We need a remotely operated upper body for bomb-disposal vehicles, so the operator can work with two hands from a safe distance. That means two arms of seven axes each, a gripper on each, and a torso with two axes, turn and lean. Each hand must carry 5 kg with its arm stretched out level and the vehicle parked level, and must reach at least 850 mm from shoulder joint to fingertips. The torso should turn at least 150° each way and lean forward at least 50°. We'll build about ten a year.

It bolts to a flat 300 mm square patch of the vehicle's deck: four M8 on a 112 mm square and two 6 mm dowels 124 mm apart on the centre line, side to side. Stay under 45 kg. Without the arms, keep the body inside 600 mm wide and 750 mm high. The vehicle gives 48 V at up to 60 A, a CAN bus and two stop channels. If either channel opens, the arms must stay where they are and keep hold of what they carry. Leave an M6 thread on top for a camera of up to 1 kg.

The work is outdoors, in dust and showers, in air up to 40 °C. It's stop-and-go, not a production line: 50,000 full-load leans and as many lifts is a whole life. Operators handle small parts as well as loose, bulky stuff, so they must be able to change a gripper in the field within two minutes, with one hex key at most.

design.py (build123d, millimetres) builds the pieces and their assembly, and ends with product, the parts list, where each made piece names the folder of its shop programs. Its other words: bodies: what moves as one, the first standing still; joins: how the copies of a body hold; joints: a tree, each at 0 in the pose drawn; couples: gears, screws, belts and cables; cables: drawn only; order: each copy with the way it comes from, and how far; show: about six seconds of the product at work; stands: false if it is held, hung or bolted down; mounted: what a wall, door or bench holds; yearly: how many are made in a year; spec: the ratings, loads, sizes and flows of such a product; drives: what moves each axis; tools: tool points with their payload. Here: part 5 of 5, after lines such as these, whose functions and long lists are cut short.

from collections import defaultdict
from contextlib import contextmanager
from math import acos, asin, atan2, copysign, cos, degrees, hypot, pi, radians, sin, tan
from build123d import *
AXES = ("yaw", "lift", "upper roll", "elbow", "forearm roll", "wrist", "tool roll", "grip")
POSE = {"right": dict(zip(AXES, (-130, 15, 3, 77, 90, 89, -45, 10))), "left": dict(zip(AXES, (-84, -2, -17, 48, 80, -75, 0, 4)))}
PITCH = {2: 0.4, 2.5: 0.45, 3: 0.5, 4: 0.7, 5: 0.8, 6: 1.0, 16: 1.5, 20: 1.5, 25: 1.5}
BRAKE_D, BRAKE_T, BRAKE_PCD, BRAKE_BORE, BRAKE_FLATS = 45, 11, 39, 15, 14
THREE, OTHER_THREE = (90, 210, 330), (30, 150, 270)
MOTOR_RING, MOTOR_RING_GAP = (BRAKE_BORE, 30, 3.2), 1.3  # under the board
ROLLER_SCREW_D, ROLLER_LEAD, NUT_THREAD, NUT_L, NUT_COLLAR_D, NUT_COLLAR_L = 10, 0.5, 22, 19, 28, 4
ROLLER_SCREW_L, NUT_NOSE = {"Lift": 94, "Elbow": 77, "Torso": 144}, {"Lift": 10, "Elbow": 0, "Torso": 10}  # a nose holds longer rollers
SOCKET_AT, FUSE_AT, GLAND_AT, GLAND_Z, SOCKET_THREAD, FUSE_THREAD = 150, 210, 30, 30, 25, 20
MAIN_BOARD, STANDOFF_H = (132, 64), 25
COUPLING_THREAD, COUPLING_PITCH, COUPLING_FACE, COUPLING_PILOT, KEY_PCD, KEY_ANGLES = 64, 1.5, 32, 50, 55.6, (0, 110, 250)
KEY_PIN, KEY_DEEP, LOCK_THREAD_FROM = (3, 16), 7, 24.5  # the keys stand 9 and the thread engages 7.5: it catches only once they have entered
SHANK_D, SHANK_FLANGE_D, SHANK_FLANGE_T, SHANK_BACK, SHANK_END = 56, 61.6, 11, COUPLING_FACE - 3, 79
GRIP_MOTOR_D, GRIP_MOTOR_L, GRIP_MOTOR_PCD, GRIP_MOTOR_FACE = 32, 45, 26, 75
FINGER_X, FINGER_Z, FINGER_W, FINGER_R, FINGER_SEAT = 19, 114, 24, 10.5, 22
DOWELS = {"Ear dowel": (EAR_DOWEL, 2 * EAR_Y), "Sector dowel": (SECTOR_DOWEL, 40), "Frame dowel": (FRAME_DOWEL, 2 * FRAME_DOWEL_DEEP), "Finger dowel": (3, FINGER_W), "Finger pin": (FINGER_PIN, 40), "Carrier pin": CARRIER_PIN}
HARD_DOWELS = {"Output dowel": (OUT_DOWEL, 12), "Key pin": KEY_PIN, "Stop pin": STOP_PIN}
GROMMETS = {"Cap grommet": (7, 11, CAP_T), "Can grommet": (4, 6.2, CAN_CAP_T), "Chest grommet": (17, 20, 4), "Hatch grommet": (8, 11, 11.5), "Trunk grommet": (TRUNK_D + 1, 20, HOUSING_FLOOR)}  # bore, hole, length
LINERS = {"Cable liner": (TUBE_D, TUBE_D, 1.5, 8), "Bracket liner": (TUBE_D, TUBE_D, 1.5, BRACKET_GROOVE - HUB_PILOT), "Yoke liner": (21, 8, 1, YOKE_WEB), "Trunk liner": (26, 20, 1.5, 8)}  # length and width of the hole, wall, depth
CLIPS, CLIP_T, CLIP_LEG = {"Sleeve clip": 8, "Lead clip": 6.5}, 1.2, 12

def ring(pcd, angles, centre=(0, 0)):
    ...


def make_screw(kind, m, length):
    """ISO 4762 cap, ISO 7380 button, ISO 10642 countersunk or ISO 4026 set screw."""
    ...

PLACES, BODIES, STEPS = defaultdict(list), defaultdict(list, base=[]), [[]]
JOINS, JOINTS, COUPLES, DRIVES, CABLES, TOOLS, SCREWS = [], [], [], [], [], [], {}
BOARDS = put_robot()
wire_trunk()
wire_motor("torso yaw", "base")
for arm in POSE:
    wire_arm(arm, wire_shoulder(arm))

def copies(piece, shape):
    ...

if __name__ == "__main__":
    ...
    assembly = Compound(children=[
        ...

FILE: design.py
        *copies("Button screw M3x8", make_screw("Button", 3, 8)),  # Button screw M3x8
        *copies("Button screw M4x10", make_screw("Button", 4, 10)),  # Button screw M4x10
        *copies("Button screw M5x12", make_screw("Button", 5, 12)),  # Button screw M5x12
        *copies("Cap screw M2.5x10", make_screw("Cap", 2.5, 10)),  # Cap screw M2.5x10
        *copies("Cap screw M2.5x12", make_screw("Cap", 2.5, 12)),  # Cap screw M2.5x12
        *copies("Cap screw M2.5x16", make_screw("Cap", 2.5, 16)),  # Cap screw M2.5x16
        *copies("Cap screw M2.5x22", make_screw("Cap", 2.5, 22)),  # Cap screw M2.5x22
        *copies("Cap screw M3x10", make_screw("Cap", 3, 10)),  # Cap screw M3x10
        *copies("Cap screw M3x12", make_screw("Cap", 3, 12)),  # Cap screw M3x12
        *copies("Cap screw M3x16", make_screw("Cap", 3, 16)),  # Cap screw M3x16
        *copies("Cap screw M3x8", make_screw("Cap", 3, 8)),  # Cap screw M3x8
        *copies("Cap screw M4x10", make_screw("Cap", 4, 10)),  # Cap screw M4x10
        *copies("Cap screw M4x12", make_screw("Cap", 4, 12)),  # Cap screw M4x12
        *copies("Cap screw M4x14", make_screw("Cap", 4, 14)),  # Cap screw M4x14
        *copies("Cap screw M4x16", make_screw("Cap", 4, 16)),  # Cap screw M4x16
        *copies("Cap screw M4x18", make_screw("Cap", 4, 18)),  # Cap screw M4x18
        *copies("Cap screw M5x16", make_screw("Cap", 5, 16)),  # Cap screw M5x16
        *copies("Cap screw M5x20", make_screw("Cap", 5, 20)),  # Cap screw M5x20
        *copies("Cap screw M6x16", make_screw("Cap", 6, 16)),  # Cap screw M6x16
        *copies("Countersunk screw M2.5x8", make_screw("Countersunk", 2.5, 8)),  # Countersunk screw M2.5x8
        *copies("Countersunk screw M3x10", make_screw("Countersunk", 3, 10)),  # Countersunk screw M3x10
        *copies("Countersunk screw M3x8", make_screw("Countersunk", 3, 8)),  # Countersunk screw M3x8
        *copies("Countersunk screw M5x16", make_screw("Countersunk", 5, 16)),  # Countersunk screw M5x16
        *copies("Set screw M2x6", make_screw("Set", 2, 6)),  # Set screw M2x6
        *copies("Set screw M4x10", make_screw("Set", 4, 10)),  # Set screw M4x10
        *copies("Set screw M4x6", make_screw("Set", 4, 6)),  # Set screw M4x6
        *copies("Set screw M4x8", make_screw("Set", 4, 8)),  # Set screw M4x8
    ])


def made(material, finish, *names):
    return {name: {"folder": name.lower().replace(" ", "_"), "material": material, "finish": finish} for name in names}


def bought(name, material, finish, **parts):
    """The parts of one bought unit: their grams, or their grams and threads."""
    return {part.replace("_", " "): {"bought": name, "material": material, "finish": finish, **({"grams": data[0], "threads": data[1]} if isinstance(data, tuple) else {"grams": data})} for part, data in parts.items()}


def threads(male, d, pitch, start, end, spots=((0, 0),)):
    return [{"male": male, "d": d, "pitch": pitch, "from": [*spot, start], "to": [*spot, end]} for spot in spots]


def arms(*moves):
    return {f"{side} {axis}": angle - POSE[side][axis] for side, move in zip(POSE, moves) for axis, angle in zip(AXES, move)}


ROLLER_RATING = {kind: "16 kN dynamic and 22 kN static" if nose else "11 kN dynamic and 15 kN static" for kind, nose in NUT_NOSE.items()}
PIECES = {
    **made("aluminium 6061-T6", "aluminium", "Base plate", "Stand", "Base case", "Base lid", "Column", "Column back", "Waist", "Chest", "Gear case", "Case lid", "Yaw retainer", "Top housing", "Top lid", "Mount block",
           "Module housing", "Wrist housing", "Module wire tube", "Wrist wire tube", "Front plate", "Rear plate", "Module cap", "Drive can", "Can cap", "Hinge cap", "Blind cap", "Link collar", "Forearm collar", "Tube flange",
           "Turret cover", "Coupling hub"),
    **made("aluminium 7075-T6", "aluminium", "Base spindle", "Pedestal", "Neck", "Turret", "Root knuckle", "Elbow knuckle", "Fork", "Wrist yoke", "Bearing retainer", "Output hub", "Module rotor shaft", "Wrist rotor shaft", "Nut hub", "Hip spacer"),
    **made("aluminium 6061-T6", "black anodised", "Chest plate", "Mount clamp", "Screw guard", "Link sleeve", "Forearm tube", "Fork cover", "Wrist bracket", "Bracket cover", "Lock collar", "Shank", "Palm", "Finger"),
    **made("aluminium 6061-T6", "aluminium", "Finger jaw", "Scoop jaw"),
    **made("alloy steel 42CrMo4", "steel", "Rack", "Elbow rack", "Torso rack", "Sector", "Base wheel", "Finger pinion", "Hinge pin", "Hip pin", "Idler pin", "Lead screw"),
    **made("case-hardening steel 16MnCr5", "steel", "Pinion", "Drive pinion", "Idler", "Yaw gear"),
    **made("phosphor bronze", "bronze", "Rack pad", "Rack guide", "Rack nut"),
    **made("acetal (POM)", "white plastic", "Board spacer", "Contact carrier", "Sensor gear"),
    **made("rubber NBR", "black rubber", "Finger pad", "Finger lining", "Scoop pad", "Pad rib"),
    **made("FR4", "green", "Driver board", "Main board", "Wrist sensor board"),
    **bought("strain wave reducer, high-torque cup set 17 with one-piece cam, bore 14 H6, and friction shim, 120 to 1, 31 N m at 2000 rpm, 51 N m on average, 70 N m peak", "alloy steel", "steel", Module_circular_spline=75, Module_flexspline=30, Module_wave_generator=45),
    **bought("strain wave reducer, short cup set 17 with one-piece cam, bore 14 H6, and friction shim, 100 to 1, 16 N m at 2000 rpm, 27 N m on average, 37 N m peak", "alloy steel", "steel", Wrist_circular_spline=65, Wrist_flexspline=22, Wrist_wave_generator=45),
    **bought("frameless torque motor 60 x 13, potted, 48 V 230 W, 0.6 N m", "steel and copper", "copper", Module_stator=165),
    **bought("frameless torque motor 60 x 13, potted, 48 V 230 W, 0.6 N m", "steel with neodymium magnets", "nickel", Module_rotor=54),
    **bought("frameless torque motor 60 x 10, potted, 48 V 180 W, 0.46 N m, Hall sensors", "steel and copper", "copper", Wrist_stator=135),
    **bought("frameless torque motor 60 x 10, potted, 48 V 180 W, 0.46 N m, Hall sensors", "steel with neodymium magnets", "nickel", Wrist_rotor=42),
    **bought("frameless torque motor 70 x 10, potted, 48 V 270 W, 0.75 N m, Hall sensors", "steel and copper", "copper", Can_stator=180),
    **bought("frameless torque motor 70 x 10, potted, 48 V 270 W, 0.75 N m, Hall sensors", "steel with neodymium magnets", "nickel", Can_rotor=72),
    **bought("slim spring-applied brake 0.5 N m, 48 V 6 W, bore 15 with two flats, 45 x 11", "steel", "blackened steel", Brake_body=(88, threads(False, 2.5, PITCH[2.5], 0, 8, ring(BRAKE_PCD, OTHER_THREE))), Brake_disc=10),
    **bought("sealed crossed roller bearing 30 x 55 x 10, 8.36 kN", "bearing steel", "ground steel", Output_bearing_outer_ring=71, Output_bearing_inner_ring=49),
    **bought("sealed crossed roller bearing 40 x 65 x 10, 10.6 kN", "bearing steel", "ground steel", Yaw_bearing_outer_ring=86, Yaw_bearing_inner_ring=64),
    **bought("sealed crossed roller bearing 60 x 90 x 13, 24.3 kN", "bearing steel", "ground steel", Base_bearing_outer_ring=170, Base_bearing_inner_ring=130),
    **bought("sealed four-point bearing 25 x 47 x 12, axial 16 kN dynamic and 22 kN static", "bearing steel", "ground steel", Nut_bearing_outer_ring=48, Nut_bearing_inner_ring=37),

    **{name: piece for kind, length in ROLLER_SCREW_L.items() for name, piece in bought(f"recirculating roller screw 10 x 0.5, {length} long, {ROLLER_RATING[kind]}, stud and threaded nut body to order", "bearing steel", "ground steel", **{
        f"{kind}_roller_screw": (round(0.62 * length), threads(True, 6, PITCH[6], 0, 10)), f"{kind}_roller_nut": (56 + 2 * NUT_NOSE[kind], threads(True, NUT_THREAD, 1, 0, -NUT_L))}).items()},
    **bought("brushless planetary gear motor 32 mm, three stages, 48 V 20 W, 100 rpm, 1.3 N m, 2 N m peak, Hall sensors", "steel", "steel",
             Grip_motor=(200, threads(False, 3, PITCH[3], 0, -6, ring(GRIP_MOTOR_PCD, (45, 135, 225, 315)))), Grip_motor_shaft=5),
    **bought("nonius pole ring 30 x 15 x 3.2, 32 and 31 pole pairs, with a set screw's thread", "bonded ferrite on steel", "dark grey plastic",
             Motor_encoder_ring=(11, [{"male": False, "d": 2, "pitch": PITCH[2], "from": [MOTOR_RING[1] / 2, 0, MOTOR_RING[2] / 2], "to": [MOTOR_RING[0] / 2, 0, MOTOR_RING[2] / 2]}])),
    **bought("ring magnet 13.8 x 11 x 4 with a D bore, N45SH, magnetised across", "neodymium", "nickel", Output_encoder_ring=1.5),
    **bought("disc magnet 6 x 3, N42SH, magnetised across", "neodymium", "nickel", Hinge_magnet=0.6),
    **bought("nonius pole ring 54 x 45 x 2, 64 and 63 pole pairs", "bonded ferrite on steel", "dark grey plastic", Yaw_encoder_ring=9),
    **bought("potted read head for a nonius pole ring, 3.3 V, absolute 16 bit, PWM", "epoxy", "black plastic", Yaw_read_head=7),
    **bought("potted magnetic angle sensor 13 mm, 3.3 V, absolute 14 bit, PWM", "epoxy", "black plastic", Angle_sensor=2),
    **bought("sintered bronze bush 6 x 10 x 8", "sintered bronze", "bronze", Finger_bush=3),
    **bought("nested wave washer 20 x 23.6 for a 24 mm bearing, three turns of 0.25, four waves, 1.85 free, 110 N at 1.0", "spring steel", "blackened steel", Wave_washer=0.75),
    **bought("ground shim ring 14 x 18 x 1", "steel", "ground steel", Hinge_spacer=0.8),
    **bought("felt wiper for a 10 mm roller screw, 10 x 24 x 4", "felt", "dark grey plastic", Screw_wiper=0.6),
    **bought("flanged nylon cable bush 8 x 9 x 5", "nylon", "white plastic", Tube_bush=0.2),
    **bought("push-in rubber cable boot, bore 8, for an 11 mm hole, as a cable grommet", "rubber EPDM", "black rubber", Cap_boot=2),
    **bought("keyed spring-pin connector 11 mm, 6 poles, 7 A, 2 mm stroke, with its lead", "PPS and gilded brass", "black plastic", Contact_plunger=3),
    **bought("keyed target for a spring-pin connector 11 mm, 6 poles, 7 A, with its lead", "PPS and gilded brass", "black plastic", Contact_target=3),
    **bought("panel fuse holder M20 x 1.5 with a 10 x 38 fuse, 50 A 80 V DC", "nylon and brass", "black plastic", Fuse_holder=(35, threads(True, FUSE_THREAD, PITCH[FUSE_THREAD], 0, -10))),
    **bought("flanged slip ring 54 mm, 60 V, 6 x 20 A, 2 x 10 A and 13 x 2 A, with clamped leads, 4 mm2 on the six power rings", "aluminium, epoxy and gilded bronze", "black anodised", Slip_ring_stator=170, Slip_ring_rotor=110),
    **bought("capsule slip ring 8 x 16, 60 V, 6 x 1.5 A, shaft held by its leads", "steel, epoxy and gold", "steel", Tool_slip_ring_case=3, Tool_slip_ring_shaft=1),
    **bought("sealed push button M16 x 1.5, momentary, normally open, 60 V DC 1 A, with its lead", "stainless steel", "steel", Release_button=(14, threads(True, 16, PITCH[16], 0, -8))),
    **bought("sealed rotary code switch M16 x 1.5, 16 detents, with its knob and lead", "brass and nylon", "black plastic", Release_selector=(16, threads(True, 16, PITCH[16], 0, -8))),
    **bought("precut shim 16 x 40 x 0.2, from a set of 0.1 to 0.3 in steps of 0.02", "stainless steel", "steel", Pad_shim=1),
    **bought("keyed in-line cable plug and socket, 4 poles, 8.5 A, mated", "nylon and tinned bronze", "black plastic", Line_plug=3),
    **bought("cable gland M16 x 1.5, cable 4.5 to 10 mm, IP68", "nylon", "black plastic", Cable_gland=(6, threads(True, 16, PITCH[16], 0, -7))),
    **bought("PTFE-lined wrapped bush 8 x 10 x 12", "steel, bronze and PTFE", "bronze", Idler_bush=2),
    **bought("PTFE-lined thrust washer 14 x 26 x 1.5", "steel, bronze and PTFE", "bronze", Thrust_washer=4),
    **bought("needle thrust bearing AXK 1024 with two AS washers, 9.2 kN", "bearing steel", "ground steel", Thrust_bearing_race=3, Thrust_bearing_cage=6),
    **bought("sealed double-row ball bearing 4201, 12 x 32 x 14, 6.2 kN static", "bearing steel", "ground steel", Hinge_bearing_outer_ring=38, Hinge_bearing_inner_ring=15),
    **bought("hexagon standoff M3 x 25, male and female", "brass", "brass", Standoff=(5, threads(True, 3, PITCH[3], 0, -6) + threads(False, 3, PITCH[3], STANDOFF_H, STANDOFF_H - 8))),
    **bought("keyed circular panel connector M25 x 1.5, 2 poles of 60 A and 6 for signals", "brass", "nickel", Base_socket=(70, threads(True, SOCKET_THREAD, PITCH[SOCKET_THREAD], 0, -10))),
    **{f"Rotor bearing {race} ring": {"bought": "BEARING 6802"} for race in ("outer", "inner")},
    **{name: {"bought": f"ISO2338 {d}x{length}"} for name, (d, length) in DOWELS.items()},
    **{name: {"bought": f"hardened dowel pin {d} m6 x {length}, ISO 8734", "material": "hardened steel", "finish": "ground steel", "grams": round(0.006 * d * d * length, 1)} for name, (d, length) in HARD_DOWELS.items()},
    **{name: {"bought": f"rubber sleeve, wall {wall:g}, {depth:g} long, as a cable grommet in a {length} x {width} hole", "material": "rubber EPDM", "finish": "black rubber", "grams": 0.5} for name, (length, width, wall, depth) in LINERS.items()},
    **{name: {"bought": f"nylon P-clip for a {d} mm cable, M4", "material": "nylon", "finish": "black plastic", "grams": 0.7} for name, d in CLIPS.items()},
    **{name: {"bought": f"split push-in rubber grommet, bore {bore}, for a {hole} mm hole", "material": "rubber EPDM", "finish": "black rubber", "grams": 1} for name, (bore, hole, _) in GROMMETS.items()},
    "Output seal": {"bought": "ORING 40x1.5", "material": "rubber NBR"},
    **SCREWS}
for name, planned in {"Coupling hub": threads(True, COUPLING_THREAD, COUPLING_PITCH, 15, COUPLING_FACE), "Lock collar": threads(False, COUPLING_THREAD, COUPLING_PITCH, LOCK_THREAD_FROM, COUPLING_FACE + 2),
                      "Lead screw": threads(True, 6, PITCH[6], SHANK_END + 15.5, FINGER_Z + 2), "Rack nut": threads(False, 6, PITCH[6], 0, 12)}.items():
    PIECES[name]["threads"] = planned
PIECES["Wave washer"]["flexible"] = True

product = {
    "name": "Dual-arm torso manipulator",
    "yearly": 10,
    "pieces": PIECES, "bodies": dict(BODIES), "joints": JOINTS, "couples": COUPLES, "order": STEPS[0],
    "joins": JOINS,  # glue is retaining compound on round metal seats, epoxy on the tubes and contact cement on rubber; press on a bearing is a k5 seat
    # Modules: 0.6 N m x 120 x 0.72 = 52 N m, rated at the set's limit for average torque, 51. Wrist: 0.46 N m x 100 x 0.7 = 32 N m, rated at its set's 27.
    # Torso yaw: 51 x 88 / 32 x 0.97 = 136 N m. Arm yaw: 51 x 54 / 32 x 0.96 = 83 N m.
    # Screw drives: 0.75 N m on a 0.5 lead at 0.66 give 6.2 kN: 335 N m on the Sector, 130 N m on a Pinion. The drivers hold lift and elbow lower, for the teeth and the screws.
    # Their life is that of intermittent work: 130,000 full strokes at the torso's rating, 520,000 at the lift's and 580,000 at the elbow's.
    # Grip: 1.3 N m on M6 at 0.22 gives 1.8 kN: 10.8 N m on each finger, 95 N at a pad.
    "drives": DRIVES,
    "tools": TOOLS,
    # Supply: 48 V from the vehicle, with CAN and two stop channels, at the Base socket. A 50 A fuse beside it guards the Slip ring and the 11 mm trunk.
    # From the Base socket to the Main board each pole has three high-flex cores of 4 mm2 and of one length, with thin ETFE insulation for 150 C; each core has its own ring and its own contact in the supply plug.
    # All eighteen axes at full speed, each under its worst load of weight and payload and the yaws at their ratings, draw 48 A. The supervisor sums the drivers' currents and slows all axes alike above that.
    # Drive rail: two relays in series, one on each stop channel, close after a precharge.
    # Brake rail: 48 V, 2 A, from ahead of the relays through two transistors in series, one on each stop channel. No motor can feed it: at a stop sixteen brakes fall without firmware, and the grippers' screws lock themselves.
    # Release: with the drives dead, holding the Release button feeds the brake rail with one coil's current, and the driver chosen by the Release selector lifts its brake and shorts its motor, so that the axis moves slowly.
    # Logic rail: 48 V behind a 1 A fuse, ahead of the relays. Each Driver board steps it down to 9 V for its gates, 5 V for Hall sensors and 3.3 V.
    # Outlets, with peak current, fuse, plug and cores: each yaw, lift and the torso pitch 6.7 A, 8 A, 8.5 A, 0.75 mm2; upper roll and elbow 13 A, 15 A, 23 A, 1.5 mm2; forearm roll to grip 17 A, 20 A, 23 A, 2.5 mm2.
    # An arm's two power pairs fork at crimped splices into a tail of 0.75 mm2 for each board, so that a board's plug, two 6 A contacts to a pole, carries only its own motor. The tool roll's board feeds the gripper through a 1 A fuse.
    # The arm's leads are loose high-flex cores in a braid; pairs and tails have thin FEP insulation for 200 C. Their crimped contacts pass the 8 mm bores bare, and click into their housings afterwards.
    # Logic rail, brake rail and CAN go from board to board, and a second pair brings CAN back: the Main board strings its eight signal outlets into one line, with 120 ohms there and 120 in the vehicle.
    # Each of the 18 motors has a Driver board; its phases and its brake end at the motor plug. A capsule slip ring and six spring pins take the bus across the tool roll and its coupling.
    # A module's two magnet rings are read by chips on its Driver board. The Angle sensors, the Yaw read heads and the Wrist sensor boards end at their driver's sensor plug.
    # Hall wires lie in their motor's sleeve, and a read head's lead in the yaw's; their last branches, and those to the drivers' signal plugs, aren't drawn
    # There is no fan: the housings shed the heat.
    "cables": CABLES,
    "stands": False, "mounted": ["Base plate-1"],
    "spec": {"grams": 35000, "volts": 48},
    "show": [{"move": arms((-165, 55, 0, 20, 50, 35, 0, 20), (-20, 55, 0, 20, 110, -35, 0, 14)), "seconds": 1.3},
             {"move": {"torso yaw": 40, "torso pitch": 20, **arms((-115, 22, 10, 50, 80, 70, 0, 22), (-65, 22, -10, 50, 100, -70, 0, 22))}, "seconds": 1.3},
             {"move": {"right grip": 2, "left grip": 8}, "seconds": 1.3},
             {"move": {"torso yaw": 0, "torso pitch": -5, **arms((-117, 35, 0, 70, 85, 72, -90, 12), (-63, 35, 0, 70, 95, -72, -90, 12))}, "seconds": 1.2},
             {"move": {"right tool roll": 145, "left tool roll": 100}, "seconds": 1.2},
             {"move": {"torso pitch": 0, **arms(*[pose.values() for pose in POSE.values()])}, "seconds": 1}],
}
